**Hand-over after the visit: six-rotor crop-spraying drone, 1400 mm wheelbase, 10 L**

The customer equips contract sprayers and farm co-operatives from a catalogue. Their crews work small or steep fields where a tractor can't go, and carry the machine in a van. They want a complete sprayer, less propellers, in the middle of the price range. Plan on 300 a year.

What it must do:
- Carry 10 L (10 kg) of spray and put out 2 to 3.5 L/min; a change of tips is allowed. No more than 0.1 L may stay behind at up to 10° nose-up.
- Fly at least 8 minutes from a full tank. Hover power is 3500 W at 44.4 V.
- Pack into 1000 x 1000 x 650 mm with the propellers off, by one person without tools.
- Weigh no more than 16 kg dry, with batteries and without propellers.
- Land at 1 m/s with a full tank on field ground.
- Stand pesticide mist, dust, sun and rinsing.
- Let the crew change a motor in the field with hex keys and no soldering.
- Show the pilot which end is the front.

What it must fit:
- Their 23 inch folding propellers: 30 mm hub face, 4 mm pilot, two M3 screws 23 mm apart. Each gives up to 80 N.
- Their 12-cell packs: 44.4 V, 8 Ah, 25 C, 76 x 195 x 65 mm, 2.05 kg. Use as many as it needs. They swap them at every refill, so no tools there either.

On our side: we build light machines in small batches. Tools for injection moulding or die casting won't pay at this volume, and two fitters do all the assembly by hand.

# The design

### What the brief fixes

Dry machine, spray and propellers come to about 26 kg, so each rotor lifts 43 N in hover. At 80 N each, the six give 480 N, 1.88 times the weight. The load cases are:

- **Arm:** 80 N upward at 700 mm from the centre.
- **Landing:** I take 350 N at each of four feet, 5.5 times the static 64 N. A drop test must confirm that for 1 m/s.
- **Power:** one pack gives 8 Ah x 44.4 V x 0.8 / 3500 W = 4.9 min; two give 9.7 min. Peak current is 6 x 42 A plus the pump, 254 A, and one pack can give only 200 A. So two packs in parallel.

Rotors 700 mm apart leave 116 mm between 584 mm propellers.

### Getting 1400 mm into a van

| Choice | Taken | Alternative, and why it loses |
|---|---|---|
| Packing | Arms fold sideways at half length | Folded up, they reach 440 + 342 + 85 = 867 mm, over the 650 limit. Folded down, the nozzles hang 13 mm off the ground |
| Arm tube | Carbon, 30 x 27 mm | Aluminium of the same size adds 0.43 kg over six arms and bends 3.3 mm instead of 2.5 |
| Centre | Two flat plates, 40 mm apart | A moulded shell needs a tool that 300 a year won't pay for |
| Plate material | Phenolic laminate | Carbon sheet is about six times as stiff, but dearer, and it conducts beside the battery terminals |
| Packs | Between tank and centre | On top they would cover the opening to the electronics |
| Hinge latch | Tapered pin | A plain pin needs play; 0.1 mm at the latch, 15 mm from the flange's top edge, is 2.3 mm at the rotor |

All arms fold 120° clockwise, like a pinwheel, and each motor mount comes to lie outside the next hinge. Folded, the rotors stand 393 mm from the centre. Over the nozzles the machine measures about 891 x 810 mm, and 580 mm to the antenna's top.

### Arm, hinge and latch

At the root clamp's mouth the arm carries 80 N x 489 mm = 39 N m. The tube's section modulus is 912 mm³, so it sees 43 MPa against 600.

At the hinge 27 N m remain. An upright 5 mm pin takes one side and the latch the other. If the latch takes half, it pulls 13.7 N m / 15 mm = 910 N. The outer half's tongue pushes the sprung pin aside as the arm swings open. The pin's 8° taper then wedges in the tongue's keyhole and draws the halves together. With friction on both sides of the pin, it locks above a coefficient of tan 8° / 2 = 0.07.

| Axis | Needed | Available |
|---|---|---|
| Rotor | 1.2 N m in hover, 2.5 at peak | Direct-drive 170 rpm/V motor: 0.056 N m/A x 45 A = 2.5 N m |
| Fold | Stiff against 27 N m of bending when locked | Pivot and latch, moved by hand |
| Latch button | Finger force | Spring: 10 N latched, 16 N pressed; freeing the wedged pin takes more, to be tested |
| Pump | 3.5 L/min | Bought 5 L/min diaphragm pump |

### Centre plates and legs

The clamp's moment about its middle screws, 80 N x 534 mm = 43 N m, becomes 1.0 kN in each plate, and 1.5 kN at the 120 N per rotor that the frame must hold. Over six M3 screws in the 3 mm upper plate that is 28 MPa of bearing pressure; in 2 mm it would be 42 MPa. The lower plate, which also carries legs and tank, is 4 mm.

The legs are 20 x 18 mm carbon tubes splayed 22°. At 350 N the bending at the socket's mouth is 350 N x 145 mm = 51 N m, or 190 MPa.

### Tank and spray line

The tank hangs under a tray, held up against foam pads by two straps and located by two bosses. Its floor falls to a sump at the outlet. Two filler necks stand outside the centre plates' outline, so the crew fills it from above.

From an elbow at the outlet a 12 mm hose feeds the pump, and 8 mm hose runs through three tees to four nozzles under the arms. An 015 tip passes 0.59 L/min at 3 bar, so four need 2.2 bar for 2 L/min. The 025 tips need 2.4 bar for 3.5 L/min.

### Making 300 a year without hard tools

| Pieces | Material | Process, and what it asks |
|---|---|---|
| Plates, walls, shelf, deck, tray, motor plates | Phenolic laminate | Routed; relief holes at the walls' inside corners |
| Clamps, hinges, mounts, sockets, tees, brackets | Aluminium 6061-T6, anodised | Milled from bar; slits within reach of a 40 mm saw |
| Pivot and latch pins | Stainless steel 420 | Turned, hardened, ground |
| Spacers, propeller seats | Aluminium 6061-T6 | Turned |
| Tank | HDPE | Rotation moulded; even wall, large radii |
| Canopy | ASA | Vacuum formed; sloping roof |
| Pads, rails, skid sleeves, gasket | Foam | Cut from stock |
| Power board | FR4 | Heavy copper, coated |
| Arm tubes, legs, skids | Carbon tube | Bought, cut to length |

Motors, controllers, pump, nozzles, caps, plugs and straps are bought.

### Wiring that folds

Each arm has a 60 A fuse and outlet on the board. Its leads run inside the tubes. A bush holds them in the inner hinge half, and they slide into the outer tube, where a loose coil has 70 mm of slack for the 52 mm that folding takes. Each pack has its own pair of 150 A plugs, which carry 127 A at peak.

### Assembly and service

1. Bond and clamp each arm's tubes in a levelling jig, so that the motors stand upright.
2. Fit shelf, spacers and board to the lower plate, then the legs with their sockets, and the skids.
3. Screw on the arms, plug them in, stand the walls in their slots and close with the upper plate.
4. Fit flight controller, mast, pump, tray, tank and hoses; test with water.
5. Fit canopy and packs.

A motor comes off with its plate: four M3 screws and one plug.

### Check against the brief

| Target | Verdict |
|---|---|
| 1400 mm wheelbase | Met: rotors 700 mm from the centre |
| 10 L | Estimated 10.7 L to the brim, less what the baffle will take; to be tested |
| 2 to 3.5 L/min | To be tested with water, both sets of tips |
| 0.1 L left at 10° | Estimated 0.08 L, most of it on the level floor under the straps; to be tested |
| 8 min, 3500 W | 9.7 min if 3500 W holds; to be tested |
| 1000 x 1000 x 650 mm folded | Met: 891 x 810 x 580 mm |
| One person, no tools | Missed in part: the arms fold by six finger latches, but the propellers' M3 screws need a hex key. The propeller seat must be split: a lower half stays screwed on, as it holds the motor's bell, and an upper half comes off by hand with its propeller and fits only motors that turn its way. The lock between them has to be tested at full thrust |
| 16 kg dry | Estimated 15.6 kg: 15.3 kg of pieces and 0.3 kg of main leads, hoses and glue. That leaves 0.4 kg for the changes still to come; to be weighed |
| 1 m/s landing | To be tested |
| Mist, dust, sun, rinsing | To be tested: bay with gasket and silicone joints, coated board, potted controllers. The rear wall's 9 mm grommet is still open round its four thin leads, and so is the spiral wrap through each hinge's bush round its three; all must be sealed |
| Motor change | Met with hex keys, if the spare motor comes on its plate with the plug already fitted |
| Packs without tools | Met: hook-and-loop straps and plugs |
| Propeller fit | Met: 30 mm seat, 4 mm pilot, two M3 at 23 mm; the seat's new upper half must keep all three |
| Front visible | Met close by: the two front arms have red fittings; to be tested at flying distance |
| Middle price | Not costed: pieces, bought units and the fitters' hours must be priced at 300 a year before release |

Weak spots:

- Phenolic plates are flexible, and an arm that breaks off brings the machine down. At 2 and 2.5 mm they would have little margin at the arm roots. At 3 and 4 mm, for 0.33 kg more, they see no more stress at 1.5 x 80 N = 120 N per rotor than the thinner ones at 80 N. Load the first frame to 120 N per rotor before release.
- The latch bears on about 5 mm² of keyhole flank, 910 N / 5 mm² = 180 MPa against aluminium's 276 MPa yield. At 120 N per rotor it is 1.5 x 910 N / 5 mm² = 273 MPa, and the latch's half share is a guess, so look for dents in the keyholes after loading the first frame. It also needs an endurance test.
- Nothing holds a folded arm; the crew ties them. The machine must come with a strap for that. An arm folds fully only once the two ahead of it are nearly in.
- The tank has no baffle, so spray can slosh. That can upset the machine in flight, so it must get one that still lets the floor drain to the sump. A loose one won't pass the necks' 33 mm bore, so it has to be moulded in, and its shape still has to be worked out.
- There is no main fuse. Pulling the battery plugs isolates the machine, but a short can start a fire first. Each pack's plus lead must get a fuse next to its plug that carries 150 A like the plug, as two packs never share 254 A quite evenly, and breaks a dead short at 12 x 4.2 V = 50.4 V. One that surely does may need more room than the 43 and 61 mm that the two leads run straight there. Its breaking current, from the packs' internal resistance, and its place and mount still have to be worked out.
- Fields have stubble, and a torn suction hose spills pesticide. Straight down from the outlet the hose would hang in a loop more than 50 mm deeper, so an elbow leads it rearward, close under the tank. The elbow is the lowest point, 130 mm above the ground; taller stubble still reaches it, so elbow and hose must get a guard, whose shape and mount still have to be worked out.

The model below still lacks six changes: the split propeller seats, the baffle, the pack fuses, the hose guard, the strap for the folded arms and the seals in grommet and spiral wraps. I won't release it without them.

design.py (build123d, millimetres) builds the pieces and their assembly, and ends with product, the parts list, where each made piece names the folder of its shop programs. Its other words: bodies: what moves as one, the first standing still; joins: how the copies of a body hold; joints: a tree, each at 0 in the pose drawn; stops: copies that meet at the end of a range; springs: their two ends; cables: drawn only; order: each copy with the way it comes from, and how far; show: about six seconds of the product at work; comes_out: pulls right out; carries: the load of its use; yearly: how many are made in a year; spec: the ratings, loads, sizes and flows of such a product; drives: what moves each axis; tools: tool points with their payload; balances: it walks, flies, swims or balances. Part 1 of 3:

FILE: design.py
"""Six-rotor crop sprayer: 1400 mm wheelbase, 10 L tank, arms that fold sideways."""
import functools
import math

from build123d import *

# Tubes are stock roll-wrapped carbon: T700 and epoxy, 70 % of the fibres lengthwise under a 3K twill skin, E 90 GPa, 600 MPa.
#   An arm bears 43 MPa and rises 2.5 mm at 80 N of thrust; a leg bears 190 MPa in a 1 m/s landing with a full tank.

# ---- Layout
ROTOR_RADIUS = 700
ARM_Z = 440
ARM_ANGLES = (0, 60, 120, 180, 240, 300)
SIDE_ANGLES = (30, 90, 150, 210, 270, 330)
RED_ARMS = (5, 6)
NOZZLE_ARMS = (1, 2, 3, 4)

# ---- Threads and fits
PITCH = {2.5: 0.45, 3: 0.5, 4: 0.7, 5: 0.8}
CORE = {2.5: 2.05, 3: 2.5, 4: 3.3, 5: 4.2}
CLEAR = {3: 3.4, 4: 4.5}
LEAD_IN = 0.5
SOCKET_PLAY, RUBBER_GRIP, PLUG_GRIP, GRINDING_STOCK = 0.06, 0.6, 0.06, 0.16

# ---- Centre
PLATE_APOTHEM, PLATE_RADIUS, PLATE_CORNER = 175, 190, 20
PLATE_GAP, UPPER_THICK, LOWER_THICK = 40, 3, 4
FLOOR_Z = ARM_Z - PLATE_GAP / 2
BELLY_Z = FLOOR_Z - LOWER_THICK
TOP_Z = ARM_Z + PLATE_GAP / 2 + UPPER_THICK
OPENING = 170  # service opening under the canopy
WALL_APOTHEM, WALL_LENGTH, WALL_THICK, WALL_PLAY = 163, 132, 2, 0.3
TAB_X, TAB_LENGTH, TAB_RELIEF, TAB_SLOT = 42, 20, 1, 2.2
GROMMET_HOLE, GROMMET_BORE, MAIN_LEAD, CORD_GRIP = 12, 9, 6.3, (2, 8)
LEAD_HOLES = [(-102, -96), (-88, -78), (88, -78), (102, -96)]  # beside the way by which the packs slide out
SPACER_D, SPACER_THREAD, SPACER_RADIUS = 6, 9, 100
CLINCH_HOLE = 4.2

# ---- Canopy
CANOPY_ROWS = [(0, 132), (52, 129), (76, 73)]  # height, radius to the corners
CANOPY_WALL, CANOPY_CORNER, CANOPY_EDGE = 1.6, 7, 5
FLANGE_RADIUS, FLANGE_FLAT = 136, 119
CANOPY_SCREW_RADIUS, CANOPY_SCREW_ANGLES = 124, (30, 150, 210, 330)
GASKET_THICK, GASKET_GAP, GASKET_APOTHEM, GASKET_HOLE = 1.5, 1, 109, 8  # closed-cell sponge; washers at the screws set the gap

# ---- Slit sleeves, on the arms and on the legs
ARM_TUBE, ARM_BORE, ARM_SLEEVE, TUBE_GAP = 30, 27, 35, 0.5
LEG_TUBE, LEG_BORE, LEG_SLEEVE = 20, 18, 24
BAND_RISE, BAND_LENGTH = 0.5, 8
LUG_REACH, LUG_HEIGHT, LUG_FILLET, LUG_END = 8, 10, 5.2, 3
PINCH_OFFSET, SPOT_FACE = 4, 6
SLIT, SLIT_SAW, SLIT_OVER = 1, 40, 2
CLOCK_SCREW = 2.5  # its hole in the tube is drilled and tapped through the sleeve, once the arm is bonded and clamped level in its jig

# ---- Root clamp; x from the robot's centre
ROOT_BACK, ROOT_SHOULDER, ROOT_FACE, ROOT_MOUTH, ROOT_CLOCK = 143, 166, 188, 211, 199
ROOT_WIDTH, ROOT_POST, ROOT_FILLET, ROOT_WAY = 46, (7, 13.5), 5.1, 28
ROOT_SCREWS = [(x, y) for x in (148, 166, 184) for y in (-19.5, 19.5)]
ROOT_THREAD, ROOT_SAW = 7, 193
ROOT_SIDE_WEB, ROOT_WEB = 172, 185  # webs close the bay beside the ring and over and under it

# ---- Folding hinge; x from the plane in which its halves meet
HINGE_RADIUS, HINGE_MOUTH, HINGE_SHOULDER, HINGE_CLOCK = 358, 46, 12, 26
HINGE_HEIGHT, HINGE_LATCH_SIDE, HINGE_CORNER, HINGE_BEVEL = 40, 27, 2, 9
INNER_FLANGE, OUTER_FLANGE = 13, 11
PIVOT, PIVOT_D, EAR_RADIUS, EAR_GAP = (5.5, -24.5), 5, 5.5, 26
KNUCKLE_RADIUS, KNUCKLE_HEIGHT, EAR_CLEARANCE, THRUST_WASHER = 5.2, 23.8, 0.5, 1
FOLD, FOLD_AHEAD = 120, (110, 100)  # an arm folds right in once the two ahead of it are nearly folded
KNUCKLE_FLAT = FOLD + 2  # it stays clear while the bumper takes the hand's force
PIN_PLAY, PIVOT_HEAD, CLIP_GROOVE, CLIP_THICK = 0.04, (8, 2), 4, 0.7
FACE_RELIEF = 0.2  # the halves meet only round the latch
CABLE_SLOT, CABLE_Z, LOOM_D, HINGE_WAY, WAY_ROUND = (20, 14), -6, 10, 26, 3  # the slot passes an XT60
LATCH_X, LATCH_Z, LATCH_D, LATCH_STEM, LATCH_HEAD = -5.5, 5, 6, 3, (28.5, 36.5)
LATCH_TAPER, LATCH_GRIP, LATCH_RESERVE, LATCH_TRAVEL = 8, 3, 1.2, 3.6  # half angle, length in the keyhole, travel left for tolerance and wear, stroke
LATCH_TAIL, LATCH_FLAT = 3, 1.3
KEEPER_Y, KEEPER_SEAT, KEEPER_THREAD = 9, 18.8, 15
SPRING_FLOOR, SPRING_POCKET, LATCH_REAMED = -13, 5.8, -4
SPRING_OUTER, SPRING_WIRE, SPRING_COILS, SPRING_FREE = 5.4, 0.7, 12, 22  # 10 N latched, 16 N pressed
TONGUE_Y, TONGUE_LENGTH, TONGUE_HEIGHT, TONGUE_RAMP = (17.5, 23), 11.8, 20, (3.9, 2.2)
TONGUE_BEVEL = (5.5, 1.6)  # behind the ramp, so that the tip swings clear of the pocket's wall
KEYHOLE_D, KEYHOLE_X, KEYHOLE = 6.2, -4.2, 3.4
POCKET_Y, POCKET_DEPTH, POCKET_HEIGHT, POCKET_CORNER = (17, 24.8), 12.2, 24, 2.8
BUMPER, BUMPER_X, BUMPER_Z, LANDING_TOP = (10, 4), -19, -12, -6.5  # a folded mount lands with it on the next inner hinge

# ---- Motor mount; x from the rotor's axis
MOUNT_LENGTH, MOUNT_WIDTH, MOUNT_HEIGHT, MOUNT_CORNER, MOUNT_WALL = 92, 50, 36, 4, 2
MOUNT_MOUTH, MOUNT_SHOULDER, MOUNT_CLOCK = -74, -40, -60
BAY_BACK, BAY_CORNERS = -38, (6, 16)
MOUNT_SCREWS = [(x, y) for x in (-41.5, 41.5) for y in (-20.5, 20.5)]
MOUNT_THREAD = 8
MOUNT_VENTS, MOUNT_VENT = [(6, -2), (6, 7)], (48, 3)
BUTTON_WINDOW_X, BUTTON_WINDOW = -29, (14, 8)  # room for the next hinge's button when folded
COLLAR_WINDOWS, COLLAR_WINDOW = [(-57, -9.5), (-57, 9.5)], (14, 4)
MOTOR_PLATE, MOTOR_PLATE_HOLE = 3, 14
MOTOR_Z = MOUNT_HEIGHT / 2 + MOTOR_PLATE
ESC_SIZE, ESC_X = (72, 31, 17), 5
ESC_TOP = MOUNT_WALL - MOUNT_HEIGHT / 2 + ESC_SIZE[2]
PHASE_SOCKET, PHASE_PLUG, PHASE_AT = (12, 15, 13), 12, (-4, 8)  # Amass MT60

# ---- Motor, a bought 6215 outrunner, balanced by its maker; z from its foot
MOTOR_D, RING_FOOT, RING_SEAM = 68, 6, 23
STATOR_D, STATOR_BORE, STATOR_Z, COIL_Z, SLOTS, AIR_GAP = 62, 26, (8, 24.5), (5.8, 26), 24, 0.4
BASE_D, BASE_THICK, BASE_SHOULDER = 58, 5, 30
MOTOR_CIRCLE, WIRE_HOLE, WIRE_RADIUS = 40, 10, 21
SHAFT_D, SHAFT_FLANGE, SHAFT_FLANGE_Z, SHAFT_TIP, SHAFT_TOP = 8, 22, (25, 30), 4, 42
BELL_CEILING, BELL_SHOULDER, BELL_RIM, BELL_TOP = (58, 27.5), 26.5, (62, 30), 33.5
VENTS, VENT_WIDTH, VENT_RADIUS, VENT_Z = 20, 6, 30, (25, 29.5)
SEAT_D, SEAT_THICK, SEAT_CIRCLE, SEAT_SINK, PROPELLER_HOLES = 30, 7, 16, 3.5, 23

# ---- Nozzle; x from the rotor's axis, z from the arm's
BRACKET_FOOT, BRACKET_WIDTH, BRACKET_STEP, BRACKET_THICK, BRACKET_BLOCK, BRACKET_BOSS = 37, 50, 4, 7, (58, 67), 9
NOZZLE_X, PIPE_Z, PIPE_D, INLET_X, PIPE_END = 48, -52, 10, 28, 80
NOZZLE_KEY, KEY_DEPTH, NOZZLE_PLAY, NOZZLE_NUT = 12, 2, 0.1, (14, 3.5)
NOZZLE_STEM_Z, NOZZLE_CAP_Z, VALVE_ANGLES = -62, -84, (90, 90, 90, -90)
HOSE, SUCTION_HOSE, HOSE_THREAD, SUCTION_THREAD, FITTING_LENGTH, COLLAR_LENGTH = 8, 12, 10, 14, 19, 4
TIE_RADII, HOSE_Z = (219, 440), -23
TEE_X, TEE_Y = (104, -104, -46), 122  # right, left and main tee
TEE_REACH, TEE_EAR, TEE_EAR_THICK, NYLON_SPACER = 20, -12, 11, 6
TEE_DROP = NYLON_SPACER + TEE_EAR_THICK / 2

# ---- Landing gear; x along the leg, y inward
SKID_X, SKID_LENGTH, LEG_Y, SPLAY = 288, 464, 62, 22
FOAM_D, FOAM_BORE, FOAM_LENGTH, FOAM_START = 34, 19.4, 144, 88
SKID_Z = FOAM_D / 2
SIN, COS = math.sin(math.radians(SPLAY)), math.cos(math.radians(SPLAY))
LEG_RUN = (BELLY_Z - SKID_Z) / COS
SOCKET_BLOCK, SOCKET_DEPTH, SOCKET_SHOULDER, SOCKET_MOUTH = (36, 33), 16, 8, 46
SOCKET_SCREWS, SOCKET_THREAD = [(a, b) for a in (-12.5, 12.5) for b in (-12, 12)], 7
TEE_BLOCK, TEE_CORNER, TEE_SHOULDER, TEE_MOUTH, SKID_BOLT_SINK = 26, 8, 13, 43, 1
LEG_LENGTH = round(LEG_RUN - SOCKET_SHOULDER - TEE_SHOULDER)
CLAMP_RUN, CLAMP_LENGTH, CLAMP_ARM, CLAMP_THREAD = 360, 18, (30, 12), 8

# ---- Tank, tray and batteries
TANK_WALL, TANK_EDGE, TANK_TOP_CORNER = 3, 15, 22
# y, half width, bottom, top, lower corner; the floor falls to a sump at the outlet, level only under the straps
TANK_ROWS = [(-152, 140, 256, 323, 40), (-112, 148, 178, 325, 55), (-66, 148, 178, 325, 55), (-52, 148, 185, 325, 55), (-24, 148, 185, 325, 55),
             (74, 148, 210, 325, 55), (102, 148, 210, 325, 55), (174, 146, 232, 324, 55)]
TANK_STRAP_ROWS = (3, 5)
TANK_BOSS_X, TANK_BOSS_D, TANK_BOSS_TOP, TANK_BOSS_PLAY = 100, 26, 343, 1.5  # two bosses stand through the tray and locate the tank
TANK_BOSS_SLOT = 4  # the right one stands in a slot, for the tank's shrinkage and warmth
TANK_RIB, TANK_RIB_Y = (60, 4), (-136, 126)
HORN_Y, HORN_Z, HORN_X, HORN_D, HORN_BEND, HORN_TOP, HORN_TAPER, HORN_BLEND = -97, 297, 189, 48, 30, 340, 7, 2
NECK_D, NECK_TOP, CAP_D, CAP_HEIGHT = 39, 360, 50, 20
OUTLET_D, OUTLET_Y, OUTLET_Z = 27, -82, 162
ELBOW_SEAT, ELBOW_D, ELBOW_DROP, ELBOW_REACH = 3, 17, 20, 26  # keeps the suction hose close under the tank, out of the stubble
ELBOW_END = (0, OUTLET_Y + ELBOW_REACH, OUTLET_Z - ELBOW_SEAT - ELBOW_DROP)
CAP_GASKET, CAP_GAP, CAP_TOP, CAP_VENT = 2, 1.6, 4, 2
CAP_DISH = (34, 0.8)
VENT_SEAT, VENT_BOSS, VENT_LIP = (10, 2), (13, 3), 8.5  # under the lid, for the vent valve
VENT_DOME, VENT_SKIN = (8, 2), 0.5
NECK_PITCH, NECK_TURNS, BEAD_START, BEAD_HEIGHT, BEAD_WIDTH, CAP_PLAY = 4, 2, -11, 1.5, 1.5, 0.4  # moulded threads
TRAY_WIDTH, TRAY_Y, TRAY_THICK, TRAY_Z, TRAY_SCREW_X = 284, (-118, 122), 3, 333, 133
TRAY_BEVEL, TRAY_CORNER, TRAY_EDGE = (26, 42), 12, 1  # its edges are rounded where straps pass
TRAY_TOP = TRAY_Z + TRAY_THICK
PAD_SIZE, TANK_PADS = (50, 20, 8), [(-57, HORN_Y), (57, HORN_Y), (-100, 110), (100, 110)]
STRAP_WIDTH, STRAP_THICK, BATTERY_STRAP_Y, TANK_SLOT_X, BUCKLE_Z = 20, 1.2, 66, 116, 272
TANK_STRAP_Y = [(TANK_ROWS[k][0] + TANK_ROWS[k + 1][0]) / 2 for k in TANK_STRAP_ROWS]
BATTERY_SIZE, BATTERY_X = (76, 195, 65), 38
BATTERY_Z = TRAY_TOP + PAD_SIZE[2]
RAIL_X, RAIL_LENGTH, RAIL_RAMP = (-62, -14, 14, 62), 210, 50
STOP_LENGTH, STOP_SECTION, STOP_SCREWS = 144, (20, 30, 2), [(-55, 109), (55, 109)]
PLUG_LENGTH, PLUG_D = 36, 13
PLUG_TOPS = [(-88, -178, 380), (-67, -188, 378), (72, -178, 380), (126, -174, 380)]
BALANCE_PLUG, BALANCE_AT = (18, 5, 9), (16, -116, 372)

# ---- Shelf, pump and mast
SHELF_WIDTH, SHELF_Y, SHELF_THICK = 68, (134, 268), 2.5
SHELF_SCREWS = [(x, y) for x in (-26, 26) for y in (141, 154)]
SHELF_SLOTS, SHELF_SLOT = [(-28, 240), (28, 240)], (38, 6)
PUMP_SCREWS = [(x, y) for x in (-18, 18) for y in (206, 252)]
PUMP_AXIS_Z, PUMP_OUTLET, PUMP_INLET, PUMP_LEAD = 386, (-10, 226), (0, 236, 358), (21, 186)
PUMP_PORT_HOLE, PUMP_LEAD_HOLE, PUMP_PLUG = 17, 12, (10, 17)
MAST_Y, MAST_D, MAST_Z, MAST_LENGTH, MAST_NUT, ANTENNA_D, ANTENNA_TOP = 195, 6, 462, 100, (12, 26), 50, 580

# ---- Electronics
ARM_WIRE, PHASE_WIRE, SIGNAL_WIRE = 4.5, 3.5, 2  # 12 AWG, 14 AWG and the throttle lead
LOOM_SPAN, COIL_SPAN, COIL_RADIUS, COIL_TURNS = (335, 438), (460, 634), 10, 3
BOARD_RADIUS, BOARD_THICK, POST_RADIUS = 70, 2, 56
BOARD_Z = FLOOR_Z + NYLON_SPACER
BOARD_TOP = BOARD_Z + BOARD_THICK
DECK_Z, DECK_SIZE, DECK_THICK = BOARD_TOP + PLATE_GAP, (108, 68), 2
XT60_RADIUS, XT60_SIZE, XT60_PITCH = 52, (18, 16, 8.4), 7.2  # Amass XT60PW
XT60_PINS, XT60_HOLE = 54.2, 2.7
BATTERY_PADS, TERMINAL_SIZE = {"minus": (0, -59), "plus": (0, -39)}, (16, 16, 11)  # M6 power terminals
TERMINAL_ROWS, TERMINAL_PITCH, TERMINAL_HOLE = 6, 2.54, 1.6
LUG_TONGUE, LUG_BARREL = (12, 1.5), (7.5, 10, 23)  # ring lug M6 for 8 AWG
PUMP_PADS = {"minus": (-1.98, 59), "plus": (1.98, 59)}  # JST VH
SUPPLY_HEADER = (0, 44)
CONTROLLER_SIZE, CONTROLLER_PAD, SIGNAL_PLUG = (56, 40, 15), 3, (7, 4.5, 4)
RECEIVER_SIZE, RECEIVER_AT = (40, 20, 11), (0, -97)
LAMP_SIZE = (28, 18, 24)


def polar(radius, angle):
    return radius * math.cos(math.radians(angle)), radius * math.sin(math.radians(angle))


def turned(point, angle):
    x, y = polar(1, angle)
    return point[0] * x - point[1] * y, point[0] * y + point[1] * x


SPACERS = [polar(SPACER_RADIUS, a) for a in CANOPY_SCREW_ANGLES]
POSTS = [polar(POST_RADIUS, a) for a in CANOPY_SCREW_ANGLES]
CANOPY_SCREWS = [polar(CANOPY_SCREW_RADIUS, a) for a in CANOPY_SCREW_ANGLES]
PLATE_SCREWS = [turned(p, a) for a in ARM_ANGLES for p in ROOT_SCREWS]
MOTOR_SCREWS = [polar(MOTOR_CIRCLE / 2, 45 + 90 * k) for k in range(4)]
WIRE_HOLES = [polar(WIRE_RADIUS, 90 * k) for k in range(4)]
SEAT_SCREWS = [polar(SEAT_CIRCLE / 2, 45 + 90 * k) for k in range(4)]
PROPELLER_SCREWS = [(-PROPELLER_HOLES / 2, 0), (PROPELLER_HOLES / 2, 0)]
TEE_SCREWS = [(x, TEE_Y + TEE_EAR) for x in TEE_X]
SOCKET_X = SKID_X - LEG_RUN * SIN
LEG_SCREWS = [(side * (SOCKET_X + a), y + b) for side in (1, -1) for y in (-LEG_Y, LEG_Y) for a, b in SOCKET_SCREWS]
TRAY_SCREWS = [(side * TRAY_SCREW_X, y) for side in (1, -1) for y in (-LEG_Y, LEG_Y)]
LEG_UP, LEG_OUT = Vector(COS, -SIN, 0), Vector(-SIN, -COS, 0)  # plumb and level, as a leg's fittings see them
CLAMP_SEAT = LEG_OUT * (TRAY_SCREW_X - SKID_X + CLAMP_RUN * SIN) + LEG_UP * (TRAY_TOP - SKID_Z - CLAMP_RUN * COS)
UP, DOWN = (0, 0, 1), (0, 0, -1)
ON_BASE = (Align.CENTER, Align.CENTER, Align.MIN)


# ======== Features that several pieces share
def rod(at, way, d, length, mode=Mode.ADD):
    with Locations(Plane(at, z_dir=way)):
        Cylinder(d / 2, length, align=ON_BASE, mode=mode)


def bore(at, way, d, depth, lead_in=0):
    rod(at, way, d, depth, Mode.SUBTRACT)
    if lead_in:
        with Locations(Plane(at, z_dir=way)):
            Cone(d / 2 + lead_in, d / 2, lead_in, align=ON_BASE, mode=Mode.SUBTRACT)


def tapped(at, way, d, depth):
    """A blind thread, with its core hole two pitches deeper."""
    bore(at, way, d, depth)
    bore(at, way, CORE[d], depth + 2 * PITCH[d])


def block(x, y, z, mode=Mode.ADD):
    with Locations((sum(x) / 2, sum(y) / 2, sum(z) / 2)):
        Box(abs(x[1] - x[0]), abs(y[1] - y[0]), abs(z[1] - z[0]), mode=mode)


def both(size):
    return -size / 2, size / 2


def spun(profile):
    """Revolves a list of (diameter, z) about Z."""
    with BuildSketch(Plane.XZ) as section:
        Polygon(*[(d / 2, z) for d, z in profile], align=None)
    revolve(section.sketch, axis=Axis.Z)


def holes(points, d):
    with Locations(*points):
        Circle(d / 2, mode=Mode.SUBTRACT)


class Sleeve:
    """A slit sleeve along X that grips a tube: a band at its mouth carries the lug of an M3 pinch screw."""

    def __init__(self, root, mouth, tube, outside, side, band=BAND_LENGTH, roll=0, saw_x=None):
        self.root, self.mouth, self.outside, self.side, self.band = root, mouth, outside, side, band
        self.frame = Rot(roll, 0, 0)
        self.way = math.copysign(1, mouth - root)
        self.socket = tube + SOCKET_PLAY
        self.pinch = (mouth - self.way * band / 2, side * (outside / 2 + PINCH_OFFSET))
        self.saw_y = side * (tube / 2 - SLIT_OVER + SLIT_SAW / 2)
        self.saw_x = saw_x or (root + self.way * (SLIT_SAW / 2 + 0.5) if band < abs(mouth - root) else root)

    def add(self):
        rod((self.root, 0, 0), (self.way, 0, 0), self.outside, abs(self.mouth - self.root))
        reach = self.outside / 2 + LUG_REACH
        with BuildPart() as band:
            with BuildSketch(Plane.YZ.offset(self.mouth)) as ring:
                Circle(self.outside / 2 + BAND_RISE)
                with Locations((self.side * reach / 2, 0)):
                    Rectangle(reach, LUG_HEIGHT)
                fillet([v for v in ring.vertices() if abs(abs(v.Y) - LUG_HEIGHT / 2) < 0.01 and abs(v.X) < reach - 1], LUG_FILLET)
            extrude(amount=-self.way * self.band)
            fillet([e for e in band.edges().filter_by(Axis.Z) if abs(e.center().Y) > reach - 0.01], LUG_END)
        add(self.frame * band.part)

    def cut(self, shoulder):
        bore((self.mouth, 0, 0), (-self.way, 0, 0), self.socket, abs(self.mouth - shoulder), LEAD_IN)
        with BuildSketch() as kerf:
            SlotCenterPoint((self.saw_x + self.way * SLIT_SAW / 2, self.saw_y), (self.saw_x, self.saw_y), SLIT_SAW)
        extrude(self.frame * kerf.sketch, amount=SLIT / 2, both=True, mode=Mode.SUBTRACT)
        with Locations(self.frame):
            bore((*self.pinch, LUG_HEIGHT / 2), UP, SPOT_FACE, LUG_HEIGHT / 2)
            bore((*self.pinch, 0), UP, CLEAR[3], LUG_HEIGHT)
            bore((*self.pinch, 0), DOWN, 3, LUG_HEIGHT)

    def place(self, x, y, z):
        return tuple((self.frame * Pos(x, y, z)).position)

    def clock(self, x):
        """The thread of the screw that enters the tube and keeps it from turning; its tip is flush with the tube's bore."""
        bore((x, 0, 0), UP, CLOCK_SCREW, self.outside)

    @property
    def screw(self):
        return self.frame * Pos(*self.pinch, LUG_HEIGHT / 2)


ROOT_SLEEVE = Sleeve(ROOT_FACE, ROOT_MOUTH, ARM_TUBE, ARM_SLEEVE, 1, saw_x=ROOT_SAW)
INNER_SLEEVE = Sleeve(-INNER_FLANGE, -HINGE_MOUTH, ARM_TUBE, ARM_SLEEVE, -1)
OUTER_SLEEVE = Sleeve(OUTER_FLANGE, HINGE_MOUTH, ARM_TUBE, ARM_SLEEVE, -1)
MOUNT_SLEEVE = Sleeve(-MOUNT_LENGTH / 2, MOUNT_MOUTH, ARM_TUBE, ARM_SLEEVE, -1, roll=90)
SOCKET_SLEEVE = Sleeve(-SOCKET_DEPTH, -SOCKET_MOUTH, LEG_TUBE, LEG_SLEEVE, 1)
TEE_SLEEVE = Sleeve(TEE_BLOCK / 2, TEE_MOUTH, LEG_TUBE, LEG_SLEEVE, 1)
CLAMP_SLEEVE = Sleeve(-CLAMP_LENGTH / 2, CLAMP_LENGTH / 2, LEG_TUBE, LEG_SLEEVE, -1, band=CLAMP_LENGTH)


# ======== Centre
def plate_outline():
    """What both centre plates share: outline, slots for the walls' tabs, holes for root clamps and spacers."""
    with BuildSketch() as outline:
        RegularPolygon(PLATE_APOTHEM, 6, major_radius=False)
        Circle(PLATE_RADIUS, mode=Mode.INTERSECT)
        fillet(outline.vertices(), PLATE_CORNER)
        with PolarLocations(WALL_APOTHEM, 6, SIDE_ANGLES[0]):
            with Locations((0, -TAB_X), (0, TAB_X)):
                SlotOverall(TAB_LENGTH + TAB_SLOT, TAB_SLOT, rotation=90, mode=Mode.SUBTRACT)
        holes(PLATE_SCREWS + SPACERS, CLEAR[3])
    return outline.sketch


def make_upper_plate():
    with BuildPart() as plate:
        with BuildSketch():
            add(plate_outline())
            Circle(OPENING / 2, mode=Mode.SUBTRACT)
            holes(CANOPY_SCREWS, CLINCH_HOLE)
        extrude(amount=UPPER_THICK)
    return plate.part


def make_lower_plate():
    with BuildPart() as plate:
        with BuildSketch():
            add(plate_outline())
            holes(POSTS + SHELF_SCREWS + TEE_SCREWS, CLEAR[3])
            holes(LEG_SCREWS, CLEAR[4])
            holes(LEAD_HOLES, GROMMET_HOLE)
        extrude(amount=LOWER_THICK)
    return plate.part


def wall(hole):
    height = PLATE_GAP - WALL_PLAY
    with BuildPart() as panel:
        with BuildSketch():
            Rectangle(WALL_LENGTH, height)
            with Locations((-TAB_X, 0), (TAB_X, 0)):
                Rectangle(TAB_LENGTH, PLATE_GAP + 2 * UPPER_THICK)
                with GridLocations(TAB_LENGTH + 2 * TAB_RELIEF, height, 2, 2):
                    Circle(TAB_RELIEF, mode=Mode.SUBTRACT)
            if hole:
                Circle(hole / 2, mode=Mode.SUBTRACT)
        extrude(amount=WALL_THICK)
    return panel.part


def make_side_wall():
    return wall(0)


def make_end_wall():
    return wall(GROMMET_HOLE)


def make_spacer():
    with BuildPart() as spacer:
        Cylinder(SPACER_D / 2, PLATE_GAP, align=ON_BASE)
        tapped((0, 0, 0), UP, 3, SPACER_THREAD)
        tapped((0, 0, PLATE_GAP), DOWN, 3, SPACER_THREAD)
    return spacer.part


def flange_outline():
    with BuildSketch() as outline:
        Circle(FLANGE_RADIUS)
        Rectangle(3 * FLANGE_RADIUS, 2 * FLANGE_FLAT, mode=Mode.INTERSECT)
        holes(CANOPY_SCREWS, CLEAR[3])
    return outline.sketch


def canopy_form(inset):
    """The faceted dome, or with an inset the room in it."""
    (_, foot), (eaves, shoulder), (top, crown) = CANOPY_ROWS
    flat = math.cos(math.pi / 6)
    roof = math.atan2(top - eaves, (shoulder - crown) * flat)
    sink = inset * math.tan(math.pi / 4 - roof / 2)
    rows = [(0, foot - inset / flat), (eaves - sink, shoulder - inset / flat), (top - inset, crown - inset * math.tan(roof / 2) / flat)]
    with BuildPart() as dome:
        for z, radius in rows:
            with BuildSketch(Plane.XY.offset(z)) as row:
                RegularPolygon(radius, 6)
                fillet(row.vertices(), CANOPY_CORNER - inset)
        loft(ruled=True)
        fillet([e for e in dome.edges() if e.bounding_box().size.Z < 0.01 and e.center().Z > 1], CANOPY_EDGE - inset)
    return dome.part


def make_canopy():
    with BuildPart() as canopy:
        extrude(flange_outline(), amount=CANOPY_WALL)
        add(canopy_form(0))
        add(canopy_form(CANOPY_WALL), mode=Mode.SUBTRACT)
    return canopy.part


def make_canopy_gasket():
    with BuildPart() as gasket:
        with BuildSketch():
            add(flange_outline())
            RegularPolygon(GASKET_APOTHEM, 6, major_radius=False, mode=Mode.SUBTRACT)
            holes(CANOPY_SCREWS, GASKET_HOLE)
        extrude(amount=GASKET_THICK)
    return gasket.part


def make_shelf():
    with BuildPart() as shelf:
        with BuildSketch():
            with Locations((0, sum(SHELF_Y) / 2)):
                RectangleRounded(SHELF_WIDTH, SHELF_Y[1] - SHELF_Y[0], 4)
            with Locations(*SHELF_SLOTS):
                SlotOverall(*SHELF_SLOT, rotation=90, mode=Mode.SUBTRACT)
            holes(SHELF_SCREWS + PUMP_SCREWS, CLEAR[3])
            holes([(0, MAST_Y)], CLEAR[4])
            holes([PUMP_OUTLET], PUMP_PORT_HOLE)
            holes([PUMP_LEAD], PUMP_LEAD_HOLE)
        extrude(amount=SHELF_THICK)
    return shelf.part


def make_deck():
    with BuildPart() as deck:
        with BuildSketch():
            RectangleRounded(*DECK_SIZE, 6)
            holes(POSTS, CLEAR[3])
        extrude(amount=DECK_THICK)
    return deck.part


def make_power_board():
    with BuildPart() as board:
        with BuildSketch():
            Circle(BOARD_RADIUS)
            holes(POSTS, 3.2)
            holes([turned((XT60_PINS, y), a) for a in ARM_ANGLES for y in both(XT60_PITCH)], XT60_HOLE)
            with Locations(*BATTERY_PADS.values()), GridLocations(TERMINAL_PITCH, TERMINAL_PITCH, TERMINAL_ROWS, TERMINAL_ROWS):
                Circle(TERMINAL_HOLE / 2, mode=Mode.SUBTRACT)
        extrude(amount=BOARD_THICK)
    return board.part


def tube(outside, inside, length, cross_holes=(), hole=CLOCK_SCREW, through=False):
    with BuildPart() as piece:
        with BuildSketch(Plane.YZ):
            Circle(outside / 2)
            if inside:
                Circle(inside / 2, mode=Mode.SUBTRACT)
        extrude(amount=length)
        for x in cross_holes:
            bore((x, 0, outside), DOWN, hole, 2 * outside if through else outside)
    return piece.part


def make_mast():
    return tube(MAST_D, 0, MAST_LENGTH)


# ======== Arms
INNER_START, OUTER_START = ROOT_SHOULDER + TUBE_GAP, HINGE_RADIUS + HINGE_SHOULDER + TUBE_GAP
INNER_LENGTH = HINGE_RADIUS - HINGE_SHOULDER - TUBE_GAP - INNER_START
INNER_HOLES = (ROOT_CLOCK - INNER_START, HINGE_RADIUS - HINGE_CLOCK - INNER_START)
OUTER_LENGTH = ROTOR_RADIUS + MOUNT_SHOULDER - TUBE_GAP - OUTER_START
OUTER_HOLES = (HINGE_RADIUS + HINGE_CLOCK - OUTER_START, ROTOR_RADIUS + MOUNT_CLOCK - OUTER_START)


def make_inner_tube():
    return tube(ARM_TUBE, ARM_BORE, INNER_LENGTH, INNER_HOLES)


def make_outer_tube():
    return tube(ARM_TUBE, ARM_BORE, OUTER_LENGTH, OUTER_HOLES)


def make_root_clamp():
    with BuildPart() as clamp:
        with BuildSketch(Plane.YZ.offset(ROOT_BACK)) as section:
            Circle(ARM_SLEEVE / 2)
            with GridLocations(ROOT_WIDTH - ROOT_POST[0], PLATE_GAP - ROOT_POST[1], 2, 2):
                Rectangle(*ROOT_POST)
            fillet([v for v in section.vertices() if abs(Vector(v).length - ARM_SLEEVE / 2) < 0.01 and abs(v.Y) > 1], ROOT_FILLET)
        extrude(amount=ROOT_FACE - ROOT_BACK)
        block((ROOT_SIDE_WEB, ROOT_FACE), both(ROOT_WIDTH), both(PLATE_GAP - 2 * ROOT_POST[1]))
        block((ROOT_WEB, ROOT_FACE), both(ROOT_WIDTH), both(PLATE_GAP))
        ROOT_SLEEVE.add()
        ROOT_SLEEVE.cut(ROOT_SHOULDER)
        ROOT_SLEEVE.clock(ROOT_CLOCK)
        bore((ROOT_BACK, 0, 0), (1, 0, 0), ROOT_WAY, ROOT_FACE - ROOT_BACK, LEAD_IN)
        for point in ROOT_SCREWS:
            tapped((*point, PLATE_GAP / 2), DOWN, 3, ROOT_THREAD)
            tapped((*point, -PLATE_GAP / 2), UP, 3, ROOT_THREAD)
    return clamp.part


def landing():
    """The inner hinge's corner that is cut away, so that the bumper of the folded arm behind lands flat."""
    pivot, normal = Vector(turned((HINGE_RADIUS + PIVOT[0], PIVOT[1]), ARM_ANGLES[1])), Vector(polar(1, 90 + ARM_ANGLES[1] - FOLD))
    face = pivot.dot(normal) - PIVOT[1] - MOUNT_WIDTH / 2 - BUMPER[1]
    depth = Vector(HINGE_RADIUS, HINGE_LATCH_SIDE).dot(normal) - face
    return [(0, HINGE_LATCH_SIDE - depth / normal.Y), (0, HINGE_LATCH_SIDE), (-depth / normal.X, HINGE_LATCH_SIDE)]


def make_inner_hinge():
    """Flange with two ears, the latch pin's bore and the pocket for the outer half's tongue."""
    edge = PIVOT[1] - EAR_RADIUS
    with BuildPart() as half:
        block((-INNER_FLANGE, 0), (edge, HINGE_LATCH_SIDE), both(HINGE_HEIGHT))
        fillet(half.edges().filter_by(Axis.X).group_by(Axis.Y)[-1], HINGE_CORNER)
        chamfer(half.edges().filter_by(Axis.Z).group_by(Axis.Y)[0].sort_by(Axis.X)[0], HINGE_BEVEL)
        with BuildSketch(Plane.XY.offset(EAR_GAP / 2), Plane.XY.offset(-HINGE_HEIGHT / 2)):
            with Locations(PIVOT):
                Circle(EAR_RADIUS)
                Rectangle(PIVOT[0], 2 * EAR_RADIUS, align=(Align.MAX, Align.CENTER))
        extrude(amount=(HINGE_HEIGHT - EAR_GAP) / 2)
        INNER_SLEEVE.add()
        INNER_SLEEVE.cut(-HINGE_SHOULDER)
        INNER_SLEEVE.clock(-HINGE_CLOCK)
        bore((*PIVOT, HINGE_HEIGHT / 2), DOWN, PIVOT_D, HINGE_HEIGHT, LEAD_IN)
        with BuildSketch(Plane.YZ):
            with Locations((0, CABLE_Z)):
                SlotOverall(*CABLE_SLOT)
        extrude(amount=-HINGE_SHOULDER, mode=Mode.SUBTRACT)
        with BuildSketch(Plane.YZ):
            with Locations((sum(POCKET_Y) / 2, LATCH_Z)):
                RectangleRounded(POCKET_Y[1] - POCKET_Y[0], POCKET_HEIGHT, POCKET_CORNER)
        extrude(amount=-POCKET_DEPTH, mode=Mode.SUBTRACT)
        with BuildSketch(Plane.XY.offset(LANDING_TOP)):
            Polygon(*landing(), align=None)
        extrude(amount=-HINGE_HEIGHT, mode=Mode.SUBTRACT)
        mouth, inward = (LATCH_X, HINGE_LATCH_SIDE, LATCH_Z), (0, -1, 0)
        bore(mouth, inward, LATCH_D, HINGE_LATCH_SIDE - LATCH_REAMED, 0.3)
        bore(mouth, inward, SPRING_POCKET, HINGE_LATCH_SIDE - SPRING_FLOOR)
        bore((LATCH_X, KEEPER_Y, KEEPER_SEAT), UP, SPOT_FACE, HINGE_HEIGHT)
        bore((LATCH_X, KEEPER_Y, KEEPER_THREAD), UP, CLEAR[3], HINGE_HEIGHT)
        bore((LATCH_X, KEEPER_Y, LATCH_Z), UP, 3, HINGE_HEIGHT)
    return half.part


LATCH_LAND = LATCH_D - PIN_PLAY
TAPER_Y = (TONGUE_Y[0] - LATCH_RESERVE, TONGUE_Y[0] + LATCH_GRIP)
RAMP = [(TONGUE_RAMP[0] - TONGUE_LENGTH, TONGUE_Y[0]), (-TONGUE_LENGTH, TONGUE_Y[0] + TONGUE_RAMP[1])]
RAMP_BACK = [(TONGUE_BEVEL[0] - TONGUE_LENGTH, TONGUE_Y[1]), (-TONGUE_LENGTH, TONGUE_Y[1] - TONGUE_BEVEL[1])]


def taper_at(y):
    """The diameter of the latch pin's taper, and of the keyhole's flanks that it bears on."""
    return LATCH_LAND - 2 * (y - TAPER_Y[0]) * math.tan(math.radians(LATCH_TAPER))


def make_outer_hinge():
    """Flange with the knuckle and the tongue. The tongue's ramp pushes the latch pin aside, which then wedges against the keyhole's flanks and draws the hinge shut."""
    relief, heel = PIVOT[1] + EAR_RADIUS + EAR_CLEARANCE, FACE_RELIEF - PIVOT[0]
    flat = [turned((-PIVOT[0], -run), KNUCKLE_FLAT) for run in (1, PIVOT[0] * math.tan(math.radians(90 - KNUCKLE_FLAT / 2)))]
    with BuildPart() as half:
        block((0, OUTER_FLANGE), (relief, HINGE_LATCH_SIDE), both(HINGE_HEIGHT))
        fillet(half.edges().filter_by(Axis.X).group_by(Axis.Y)[-1], HINGE_CORNER)
        block((0, FACE_RELIEF), (relief, TONGUE_Y[0]), both(HINGE_HEIGHT), Mode.SUBTRACT)
        with BuildSketch():
            with Locations(PIVOT):
                Circle(KNUCKLE_RADIUS)
                Polygon((heel, EAR_RADIUS + 1), (heel, 1), (-KNUCKLE_RADIUS + 0.1, -0.8), polar(KNUCKLE_RADIUS - 0.05, -70), *flat, (PIVOT[0], EAR_RADIUS + 1), align=None)
        extrude(amount=KNUCKLE_HEIGHT / 2, both=True)
        with BuildSketch(Plane.XY.offset(LATCH_Z)):
            Polygon((0, TONGUE_Y[0]), (0, TONGUE_Y[1]), *RAMP_BACK, *RAMP[::-1], align=None)
        extrude(amount=TONGUE_HEIGHT / 2, both=True)
        bore((KEYHOLE_X, TONGUE_Y[0], LATCH_Z), (0, 1, 0), KEYHOLE_D, TONGUE_Y[1] - TONGUE_Y[0])
        with Locations(Plane((LATCH_X, TONGUE_Y[0], LATCH_Z), x_dir=(1, 0, 0), z_dir=(0, 1, 0))):
            Cone(*(taper_at(y) / 2 for y in TONGUE_Y), TONGUE_Y[1] - TONGUE_Y[0], align=ON_BASE, mode=Mode.SUBTRACT)
        block((-TONGUE_LENGTH, LATCH_X), TONGUE_Y, [LATCH_Z + z for z in both(KEYHOLE)], Mode.SUBTRACT)
        OUTER_SLEEVE.add()
        OUTER_SLEEVE.cut(HINGE_SHOULDER)
        OUTER_SLEEVE.clock(HINGE_CLOCK)
        bore((0, 0, 0), (1, 0, 0), HINGE_WAY, HINGE_MOUTH)
        fillet([e for e in half.edges(Select.LAST).filter_by(GeomType.CIRCLE) if abs(e.center().X - FACE_RELIEF) < 0.01], WAY_ROUND)
        bore((*PIVOT, KNUCKLE_HEIGHT / 2), DOWN, PIVOT_D, KNUCKLE_HEIGHT, 0.3)
    return half.part


PIVOT_PROFILE = [(PIVOT_HEAD[0] - 1, PIVOT_HEAD[1]), (PIVOT_HEAD[0], PIVOT_HEAD[1] - 0.5), (PIVOT_HEAD[0], 0), (PIVOT_D - PIN_PLAY + 0.8, 0), (PIVOT_D - PIN_PLAY, -0.4),
                 (PIVOT_D - PIN_PLAY, -HINGE_HEIGHT - 0.2), (CLIP_GROOVE, -HINGE_HEIGHT - 0.2), (CLIP_GROOVE, -HINGE_HEIGHT - 1),
                 (PIVOT_D - PIN_PLAY, -HINGE_HEIGHT - 1), (PIVOT_D - PIN_PLAY, -HINGE_HEIGHT - 2.1), (PIVOT_D - PIN_PLAY - 0.8, -HINGE_HEIGHT - 2.5)]
KEEPER_NOTCH = (KEEPER_Y - 1.5 - LATCH_RESERVE, KEEPER_Y + 1.5 + LATCH_TRAVEL)
LATCH_PROFILE = [(LATCH_LAND - 0.8, LATCH_TAIL), (LATCH_LAND, LATCH_TAIL + 0.4), *[(taper_at(y), y) for y in TAPER_Y], (LATCH_STEM, TAPER_Y[1]),
                 (LATCH_STEM, LATCH_HEAD[0]), (LATCH_LAND, LATCH_HEAD[0]), (LATCH_LAND, LATCH_HEAD[1] - 1), (LATCH_LAND - 2, LATCH_HEAD[1])]


def solid_of(profile):
    return [(0, profile[0][1]), *profile, (0, profile[-1][1])]


def make_pivot_pin():
    with BuildPart() as pin:
        spun(solid_of(PIVOT_PROFILE))
    return pin.part


def make_latch_pin():
    """Its self-locking taper wedges in the tongue's keyhole; pressed in, its stem lets the tongue go. The stem shows behind the button only when the pin is home.
    The keeper screw's tip runs in the notch."""
    with BuildPart() as pin:
        spun(solid_of(LATCH_PROFILE))
        block((LATCH_FLAT, LATCH_D), both(LATCH_D), KEEPER_NOTCH, Mode.SUBTRACT)
    return pin.part


def ring(outside, inside, z):
    with BuildPart() as piece:
        spun([(inside, z[0]), (outside, z[0]), (outside, z[1]), (inside, z[1])])
    return piece.part


def make_latch_spring():
    return ring(SPRING_OUTER, SPRING_OUTER - 2 * SPRING_WIRE, (0, LATCH_TAIL - SPRING_FLOOR))


def make_motor_mount():
    """A tub for the motor's controller, with a collar for the tube."""
    with BuildPart() as mount:
        with BuildSketch():
            RectangleRounded(MOUNT_LENGTH, MOUNT_WIDTH, MOUNT_CORNER)
        extrude(amount=MOUNT_HEIGHT / 2, both=True)
        with BuildSketch(Plane.XY.offset(MOUNT_HEIGHT / 2)) as bay:
            with Locations((BAY_BACK, 0)):
                Rectangle(MOUNT_LENGTH / 2 - MOUNT_WALL - BAY_BACK, MOUNT_WIDTH - 2 * MOUNT_WALL, align=(Align.MIN, Align.CENTER))
            fillet(bay.vertices().group_by(Axis.X)[0], BAY_CORNERS[0])
            fillet(bay.vertices().group_by(Axis.X)[-1], BAY_CORNERS[1])
        extrude(amount=MOUNT_WALL - MOUNT_HEIGHT, mode=Mode.SUBTRACT)
        MOUNT_SLEEVE.add()
        MOUNT_SLEEVE.cut(MOUNT_SHOULDER)
        MOUNT_SLEEVE.clock(MOUNT_CLOCK)
        bore((MOUNT_SHOULDER, 0, 0), (1, 0, 0), HINGE_WAY, BAY_BACK - MOUNT_SHOULDER)
        with BuildSketch(Plane.XZ):
            with Locations(*MOUNT_VENTS):
                SlotOverall(*MOUNT_VENT)
        extrude(amount=MOUNT_WIDTH, both=True, mode=Mode.SUBTRACT)
        with BuildSketch(Plane.XZ):
            with Locations((BUTTON_WINDOW_X, LATCH_Z)):
                SlotOverall(*BUTTON_WINDOW)
        extrude(amount=MOUNT_WIDTH, mode=Mode.SUBTRACT)
        with BuildSketch():
            with Locations(*COLLAR_WINDOWS):
                SlotOverall(*COLLAR_WINDOW)
        extrude(amount=MOUNT_HEIGHT, mode=Mode.SUBTRACT)
        for point in MOUNT_SCREWS:
            tapped((*point, MOUNT_HEIGHT / 2), DOWN, 3, MOUNT_THREAD)
            if point[0] > 0:
                tapped((*point, -MOUNT_HEIGHT / 2), UP, 3, MOUNT_THREAD)
    return mount.part


def make_motor_plate():
    with BuildPart() as plate:
        with BuildSketch():
            RectangleRounded(MOUNT_LENGTH, MOUNT_WIDTH, MOUNT_CORNER)
            holes(MOUNT_SCREWS, CLEAR[3])
            holes(MOTOR_SCREWS, CLEAR[4])
            holes([(0, 0)], MOTOR_PLATE_HOLE)
            holes([(-WIRE_RADIUS, 0), (WIRE_RADIUS, 0)], WIRE_HOLE)
        extrude(amount=MOTOR_PLATE)
    return plate.part


KEY_FLOOR = BRACKET_BLOCK[0] + KEY_DEPTH


def make_nozzle_bracket():
    """Steps down beyond the mount, to pass under the neighbour's hinge when the arms are folded. Its groove takes the flats of the nozzle's shoulder."""
    top = -MOUNT_HEIGHT / 2
    shoulder = Vector(BRACKET_WIDTH / 2, top - BRACKET_THICK - PIPE_Z)
    y, z = polar(BRACKET_BOSS, math.degrees(math.atan2(shoulder.Y, shoulder.X) - math.acos(BRACKET_BOSS / shoulder.length)))
    with BuildPart() as bracket:
        block((BRACKET_FOOT, MOUNT_LENGTH / 2), both(BRACKET_WIDTH), (top - BRACKET_THICK, top))
        block((BRACKET_FOOT, BRACKET_BLOCK[1]), both(BRACKET_WIDTH), (top - BRACKET_THICK, top - BRACKET_STEP))
        with BuildSketch(Plane.YZ.offset(BRACKET_BLOCK[0])):
            with Locations((0, PIPE_Z)):
                Polygon((-shoulder.X, shoulder.Y), (-y, z), (y, z), (shoulder.X, shoulder.Y), align=None)
                Circle(BRACKET_BOSS)
        extrude(amount=BRACKET_BLOCK[1] - BRACKET_BLOCK[0])
        block((BRACKET_BLOCK[0], KEY_FLOOR), both(BRACKET_WIDTH), [PIPE_Z + z for z in both(NOZZLE_KEY + NOZZLE_PLAY)], Mode.SUBTRACT)
        bore((KEY_FLOOR, 0, PIPE_Z), (1, 0, 0), PIPE_D + NOZZLE_PLAY, BRACKET_WIDTH, 0.3)
        for point in MOUNT_SCREWS[2:]:
            bore((*point, top), DOWN, CLEAR[3], BRACKET_THICK)
    return bracket.part


# ======== Motor
SEAT_OUTSIDE = [(SEAT_D - 1, SEAT_THICK), (SEAT_D, SEAT_THICK - 0.5), (SEAT_D, 0)]


def make_motor_base():
    """Foot and tower."""
    with BuildPart() as base:
        spun([(SHAFT_D + PIN_PLAY, 0), (BASE_D, 0), (BASE_D, BASE_THICK - 0.5), (BASE_D - 1, BASE_THICK), (BASE_SHOULDER, BASE_THICK), (BASE_SHOULDER, STATOR_Z[0]),
              (STATOR_BORE, STATOR_Z[0]), (STATOR_BORE, STATOR_Z[1]), (SHAFT_D + PIN_PLAY, STATOR_Z[1])])
        for point in MOTOR_SCREWS:
            bore((*point, 0), UP, 4, BASE_THICK)
        for point in WIRE_HOLES:
            bore((*point, 0), UP, WIRE_HOLE, BASE_THICK)
    return base.part


def make_motor_bell():
    """Bell, flux ring and magnets in one; the vents in its shoulder show the windings."""
    room = STATOR_D + 2 * AIR_GAP
    with BuildPart() as bell:
        spun([(room, RING_FOOT), (MOTOR_D, RING_FOOT), (MOTOR_D, RING_SEAM - 0.4), (MOTOR_D - 0.8, RING_SEAM), (MOTOR_D, RING_SEAM + 0.4), (MOTOR_D, BELL_SHOULDER), BELL_RIM,
              (SEAT_D + 2, BELL_TOP), (SHAFT_TIP, BELL_TOP), (SHAFT_TIP, SHAFT_FLANGE_Z[1]), (SEAT_D, SHAFT_FLANGE_Z[1]), BELL_CEILING, (room, VENT_Z[0] + 0.5)])
        with BuildSketch(Plane.XY.offset(VENT_Z[0])):
            with PolarLocations(VENT_RADIUS, VENTS):
                Rectangle(VENT_WIDTH, VENT_WIDTH, align=(Align.MIN, Align.CENTER))
        extrude(amount=VENT_Z[1] - VENT_Z[0], mode=Mode.SUBTRACT)
        for point in SEAT_SCREWS:
            bore((*point, BELL_TOP), DOWN, CLEAR[3], BELL_TOP)
    return bell.part


def make_motor_shaft():
    under, over = SHAFT_FLANGE_Z
    with BuildPart() as shaft:
        spun(solid_of([(SHAFT_D, 0), (SHAFT_D, under), (SHAFT_FLANGE, under), (SHAFT_FLANGE, over), (SHAFT_TIP - PIN_PLAY, over), (SHAFT_TIP - PIN_PLAY, SHAFT_TOP - 0.4), (SHAFT_TIP - 0.8, SHAFT_TOP)]))
        for point in SEAT_SCREWS:
            bore((*point, under), UP, 3, over - under)
    return shaft.part


def make_propeller_seat():
    """Takes the hub of a 23 inch folding propeller: 4 mm pilot, two M3."""
    with BuildPart() as seat:
        spun(solid_of(SEAT_OUTSIDE))
        bore((0, 0, 0), UP, SHAFT_TIP, SEAT_THICK)
        for point in SEAT_SCREWS:
            bore((*point, 0), UP, CLEAR[3], SEAT_THICK)
            bore((*point, SEAT_THICK), DOWN, SPOT_FACE, SEAT_SINK)
        for point in PROPELLER_SCREWS:
            bore((*point, 0), UP, 3, SEAT_THICK)
    return seat.part


def make_stator():
    with BuildPart() as stator:
        add(ring(STATOR_D, STATOR_D - 3, STATOR_Z))
        add(ring(STATOR_BORE + 11, STATOR_BORE, STATOR_Z))
        with BuildSketch(Plane.XY.offset(COIL_Z[0])):
            with PolarLocations(0, SLOTS):
                Polygon((18, -2), (29.7, -3.4), (29.7, 3.4), (18, 2), align=None)
        extrude(amount=COIL_Z[1] - COIL_Z[0])
    return stator.part


# ======== Landing gear
SKID_HOLES = (SKID_LENGTH / 2 - LEG_Y, SKID_LENGTH / 2 + LEG_Y)


def make_leg():
    return tube(LEG_TUBE, LEG_BORE, LEG_LENGTH)


def make_skid():
    return tube(LEG_TUBE, LEG_BORE, SKID_LENGTH, SKID_HOLES, CLEAR[3], through=True)


def make_skid_sleeve():
    return tube(FOAM_D, FOAM_BORE, FOAM_LENGTH)


def make_leg_socket():
    """A wedge under the lower plate, which sets the leg's splay."""
    with BuildPart() as socket:
        block((-SOCKET_DEPTH, SOCKET_DEPTH), both(SOCKET_BLOCK[0]), both(SOCKET_BLOCK[1]))
        fillet(socket.edges().filter_by(Axis.X), HINGE_CORNER)
        split(bisect_by=Plane((0, 0, 0), z_dir=LEG_UP), keep=Keep.BOTTOM)
        SOCKET_SLEEVE.add()
        SOCKET_SLEEVE.cut(-SOCKET_SHOULDER)
        for out, z in SOCKET_SCREWS:
            tapped(LEG_OUT * out + Vector(0, 0, z), -LEG_UP, 4, SOCKET_THREAD)
    return socket.part

def make_skid_tee():
    with BuildPart() as tee:
        Box(TEE_BLOCK, TEE_BLOCK, TEE_BLOCK)
        fillet(tee.edges().filter_by(Axis.Z).group_by(Axis.X)[0], TEE_CORNER)
        TEE_SLEEVE.add()
        TEE_SLEEVE.cut(TEE_SHOULDER)
        bore((0, 0, TEE_BLOCK / 2), DOWN, LEG_TUBE + SOCKET_PLAY, TEE_BLOCK, LEAD_IN)
        bore((0, -TEE_BLOCK / 2, 0), (0, 1, 0), CLEAR[3], TEE_BLOCK)
        bore((0, -TEE_BLOCK / 2, 0), (0, 1, 0), SPOT_FACE, SKID_BOLT_SINK)
    return tee.part


def make_tray_clamp():
    """A collar on the leg, with an arm whose underside is level."""
    with BuildPart() as clamp:
        with BuildSketch(Plane.YZ) as section:
            Circle(LEG_SLEEVE / 2 + BAND_RISE)
            Rectangle(*CLAMP_ARM, align=(Align.MIN, Align.CENTER))
            fillet([v for v in section.vertices() if 0 < v.X < LEG_SLEEVE / 2 and abs(v.Y) > 1], LUG_FILLET)
        extrude(amount=CLAMP_LENGTH / 2, both=True)
        split(bisect_by=Plane(CLAMP_SEAT, z_dir=LEG_UP))
        CLAMP_SLEEVE.add()
        CLAMP_SLEEVE.cut(CLAMP_SLEEVE.root)
        tapped(CLAMP_SEAT, LEG_UP, 4, CLAMP_THREAD)
    return clamp.part


# ======== Tank and batteries
STRAP_SLOT_X = BATTERY_X + BATTERY_SIZE[0] / 2 + STRAP_THICK / 2
STRAP_SLOTS = [(a * STRAP_SLOT_X, b * BATTERY_STRAP_Y) for a in (-1, 1) for b in (-1, 1)] + [(a * TANK_SLOT_X, y) for a in (-1, 1) for y in TANK_STRAP_Y]
STRAP_SLOT = (26, 5)
TRAY_WINDOWS, TRAY_WINDOW = [(x, 18) for x in (-104, -BATTERY_X, BATTERY_X, 104)], (26, 66)
TANK_BOSSES, TANK_BOSS_HOLE = [(side * TANK_BOSS_X, HORN_Y) for side in (-1, 1)], TANK_BOSS_D + TANK_BOSS_PLAY


def make_tray():
    half, (front, rear) = TRAY_WIDTH / 2, TRAY_Y
    side = [(half - TRAY_BEVEL[0], front), (half, front + TRAY_BEVEL[1]), (half, rear)]
    with BuildPart() as tray:
        with BuildSketch() as outline:
            Polygon(*side, *[(-x, y) for x, y in side[::-1]], align=None)
            fillet(outline.vertices(), TRAY_CORNER)
        extrude(amount=TRAY_THICK)
        fillet(tray.edges().group_by(Axis.Z)[-1], TRAY_EDGE)
        with BuildSketch():
            with Locations(*STRAP_SLOTS):
                SlotOverall(*STRAP_SLOT, rotation=90)
        extrude(amount=TRAY_THICK, mode=Mode.SUBTRACT)
        fillet(tray.edges(Select.LAST).filter_by(Plane.XY), TRAY_EDGE)
        with BuildSketch():
            with Locations(*TRAY_WINDOWS):
                RectangleRounded(*TRAY_WINDOW, 10)
            for points, d in ((TRAY_SCREWS, CLEAR[4]), (STOP_SCREWS, CLEAR[4]), (TANK_BOSSES[:1], TANK_BOSS_HOLE)):
                with Locations(*points):
                    Circle(d / 2)
            with Locations(TANK_BOSSES[1]):
                SlotOverall(TANK_BOSS_HOLE + TANK_BOSS_SLOT, TANK_BOSS_HOLE)
        extrude(amount=TRAY_THICK, mode=Mode.SUBTRACT)
    return tray.part


def make_battery_stop():
    """An angle across the tray, on which the packs seat."""
    foot, height, thick = STOP_SECTION
    with BuildPart() as stop:
        block(both(STOP_LENGTH), (0, foot), (0, thick))
        block(both(STOP_LENGTH), (0, thick), (0, height))
        for x, y in STOP_SCREWS:
            bore((x, y - BATTERY_SIZE[1] / 2, 0), UP, CLEAR[4], thick)
    return stop.part


def make_battery_rail():
    """A foam strip under the whole length of a pack, with a ramp at its front end."""
    _, width, thick = PAD_SIZE
    with BuildPart() as rail:
        block(both(width), (-RAIL_LENGTH - thick, 0), (0, thick))
        split(bisect_by=Plane((0, -RAIL_LENGTH, thick / 2), z_dir=(0, *polar(1, -RAIL_RAMP))))
    return rail.part


def make_pad():
    with BuildPart() as pad:
        Box(*PAD_SIZE, align=ON_BASE)
    return pad.part


def tank_section(row, inset=0):
    _, half, bottom, top, corner = row
    with BuildSketch() as section:
        with Locations((0, (top + bottom) / 2)):
            Rectangle(2 * (half - inset), top - bottom - 2 * inset)
        fillet(section.vertices().group_by(Axis.Y)[0], corner - inset)
        fillet(section.vertices().group_by(Axis.Y)[-1], TANK_TOP_CORNER - inset)
    return section.sketch


def bead(root, height, z):
    """A moulded right-hand thread on a wall of that diameter; a negative height stands inward."""
    foot, crest = root / 2 - height / 5, root / 2 + height
    with BuildPart() as coil:
        with BuildLine():
            Helix(NECK_PITCH, NECK_TURNS * NECK_PITCH, root / 2, center=(0, 0, z))
        with BuildSketch(Plane.XZ):
            Polygon((foot, z - 1.1), (crest, z - 0.5), (crest, z + 0.5), (foot, z + 1.1), align=None)
        sweep(is_frenet=True)
    return coil.part


def cap_bore(neck):
    return neck + 2 * (BEAD_HEIGHT + CAP_PLAY)


def cap_bead(neck):
    return bead(cap_bore(neck), -BEAD_HEIGHT, BEAD_START - BEAD_WIDTH)


FILLERS, OUTLET = [Pos(side * HORN_X, HORN_Y, NECK_TOP) for side in (1, -1)], Pos(0, OUTLET_Y, OUTLET_Z) * Rot(180, 0, 0)


def tank_form(inset):
    """The tank's outside, or with an inset the room in it."""
    (front, _, chin, *_), (belly, _, keel, *_) = TANK_ROWS[:2]
    lean = math.atan2(belly - front, chin - keel)
    rows = [list(row) for row in TANK_ROWS]
    rows[0][0] += inset
    rows[0][2] += inset * (math.tan(lean / 2) - 1)
    rows[1][0] += inset * math.tan(math.pi / 4 - lean / 2)
    rows[-1][0] -= inset
    with BuildPart() as tank:
        for row in rows:
            with BuildSketch(Plane.XZ.offset(-row[0])):
                add(tank_section(row, inset))
        loft(ruled=True)
        ends = tank.faces().filter_by(Axis.Y).sort_by(Axis.Y)
        fillet(ends[0].edges() + ends[-1].edges(), TANK_EDGE - inset)
        with BuildPart() as rib:
            block(both(TANK_RIB[0] - 2 * inset), (TANK_RIB_Y[0] + inset, TANK_RIB_Y[1] - inset), (HORN_Z, TANK_ROWS[1][3] + TANK_RIB[1] - inset))
            fillet(rib.edges(), 8 - inset)
        with BuildPart() as bosses:
            for point in TANK_BOSSES:
                rod((*point, HORN_Z), UP, TANK_BOSS_D - 2 * inset, TANK_BOSS_TOP - inset - HORN_Z)
            fillet(bosses.edges().group_by(Axis.Z)[-1], 6 - inset)
        for side in (1, -1):
            with BuildLine(Plane.XZ.offset(-HORN_Y)) as path:
                FilletPolyline((side * (HORN_X - 80), HORN_Z), (side * HORN_X, HORN_Z), (side * HORN_X, HORN_TOP - HORN_TAPER), radius=HORN_BEND)
            with BuildSketch(Plane(path.line @ 0, x_dir=(0, 1, 0), z_dir=path.line % 0)):
                Circle(HORN_D / 2 - inset)
            sweep()
            fillet([e for e in tank.edges(Select.NEW) if abs(e.center().X) > HORN_X - 60], HORN_BLEND + inset)
            with Locations((side * HORN_X, HORN_Y, HORN_TOP - HORN_TAPER)):
                Cone(HORN_D / 2 - inset, NECK_D / 2 - inset, HORN_TAPER, align=ON_BASE)
            rod((side * HORN_X, HORN_Y, HORN_TOP), UP, NECK_D - 2 * inset, NECK_TOP - HORN_TOP)
        rod((0, OUTLET_Y, OUTLET_Z), UP, OUTLET_D - 2 * inset, 40)
        if not inset:
            add([*[at * bead(NECK_D, BEAD_HEIGHT, BEAD_START) for at in FILLERS], OUTLET * bead(OUTLET_D, BEAD_HEIGHT, BEAD_START)])
    return tank.part


def make_tank():
    with BuildPart() as tank:
        add(tank_form(0))
        add(tank_form(TANK_WALL), mode=Mode.SUBTRACT)
    return tank.part


# ======== Bought units
def body(x, y, z, edge=1.5):
    with BuildPart() as unit:
        block(x, y, z)
        fillet(unit.edges(), edge)
    return unit.part


def turned_unit(profile):
    with BuildPart() as unit:
        spun(profile)
    return unit.part


def strap(inside):
    with BuildPart() as band:
        with BuildSketch(Plane.XZ):
            add(offset(inside, STRAP_THICK, mode=Mode.PRIVATE))
            add(inside, mode=Mode.SUBTRACT)
        extrude(amount=STRAP_WIDTH / 2, both=True)
    return band.part
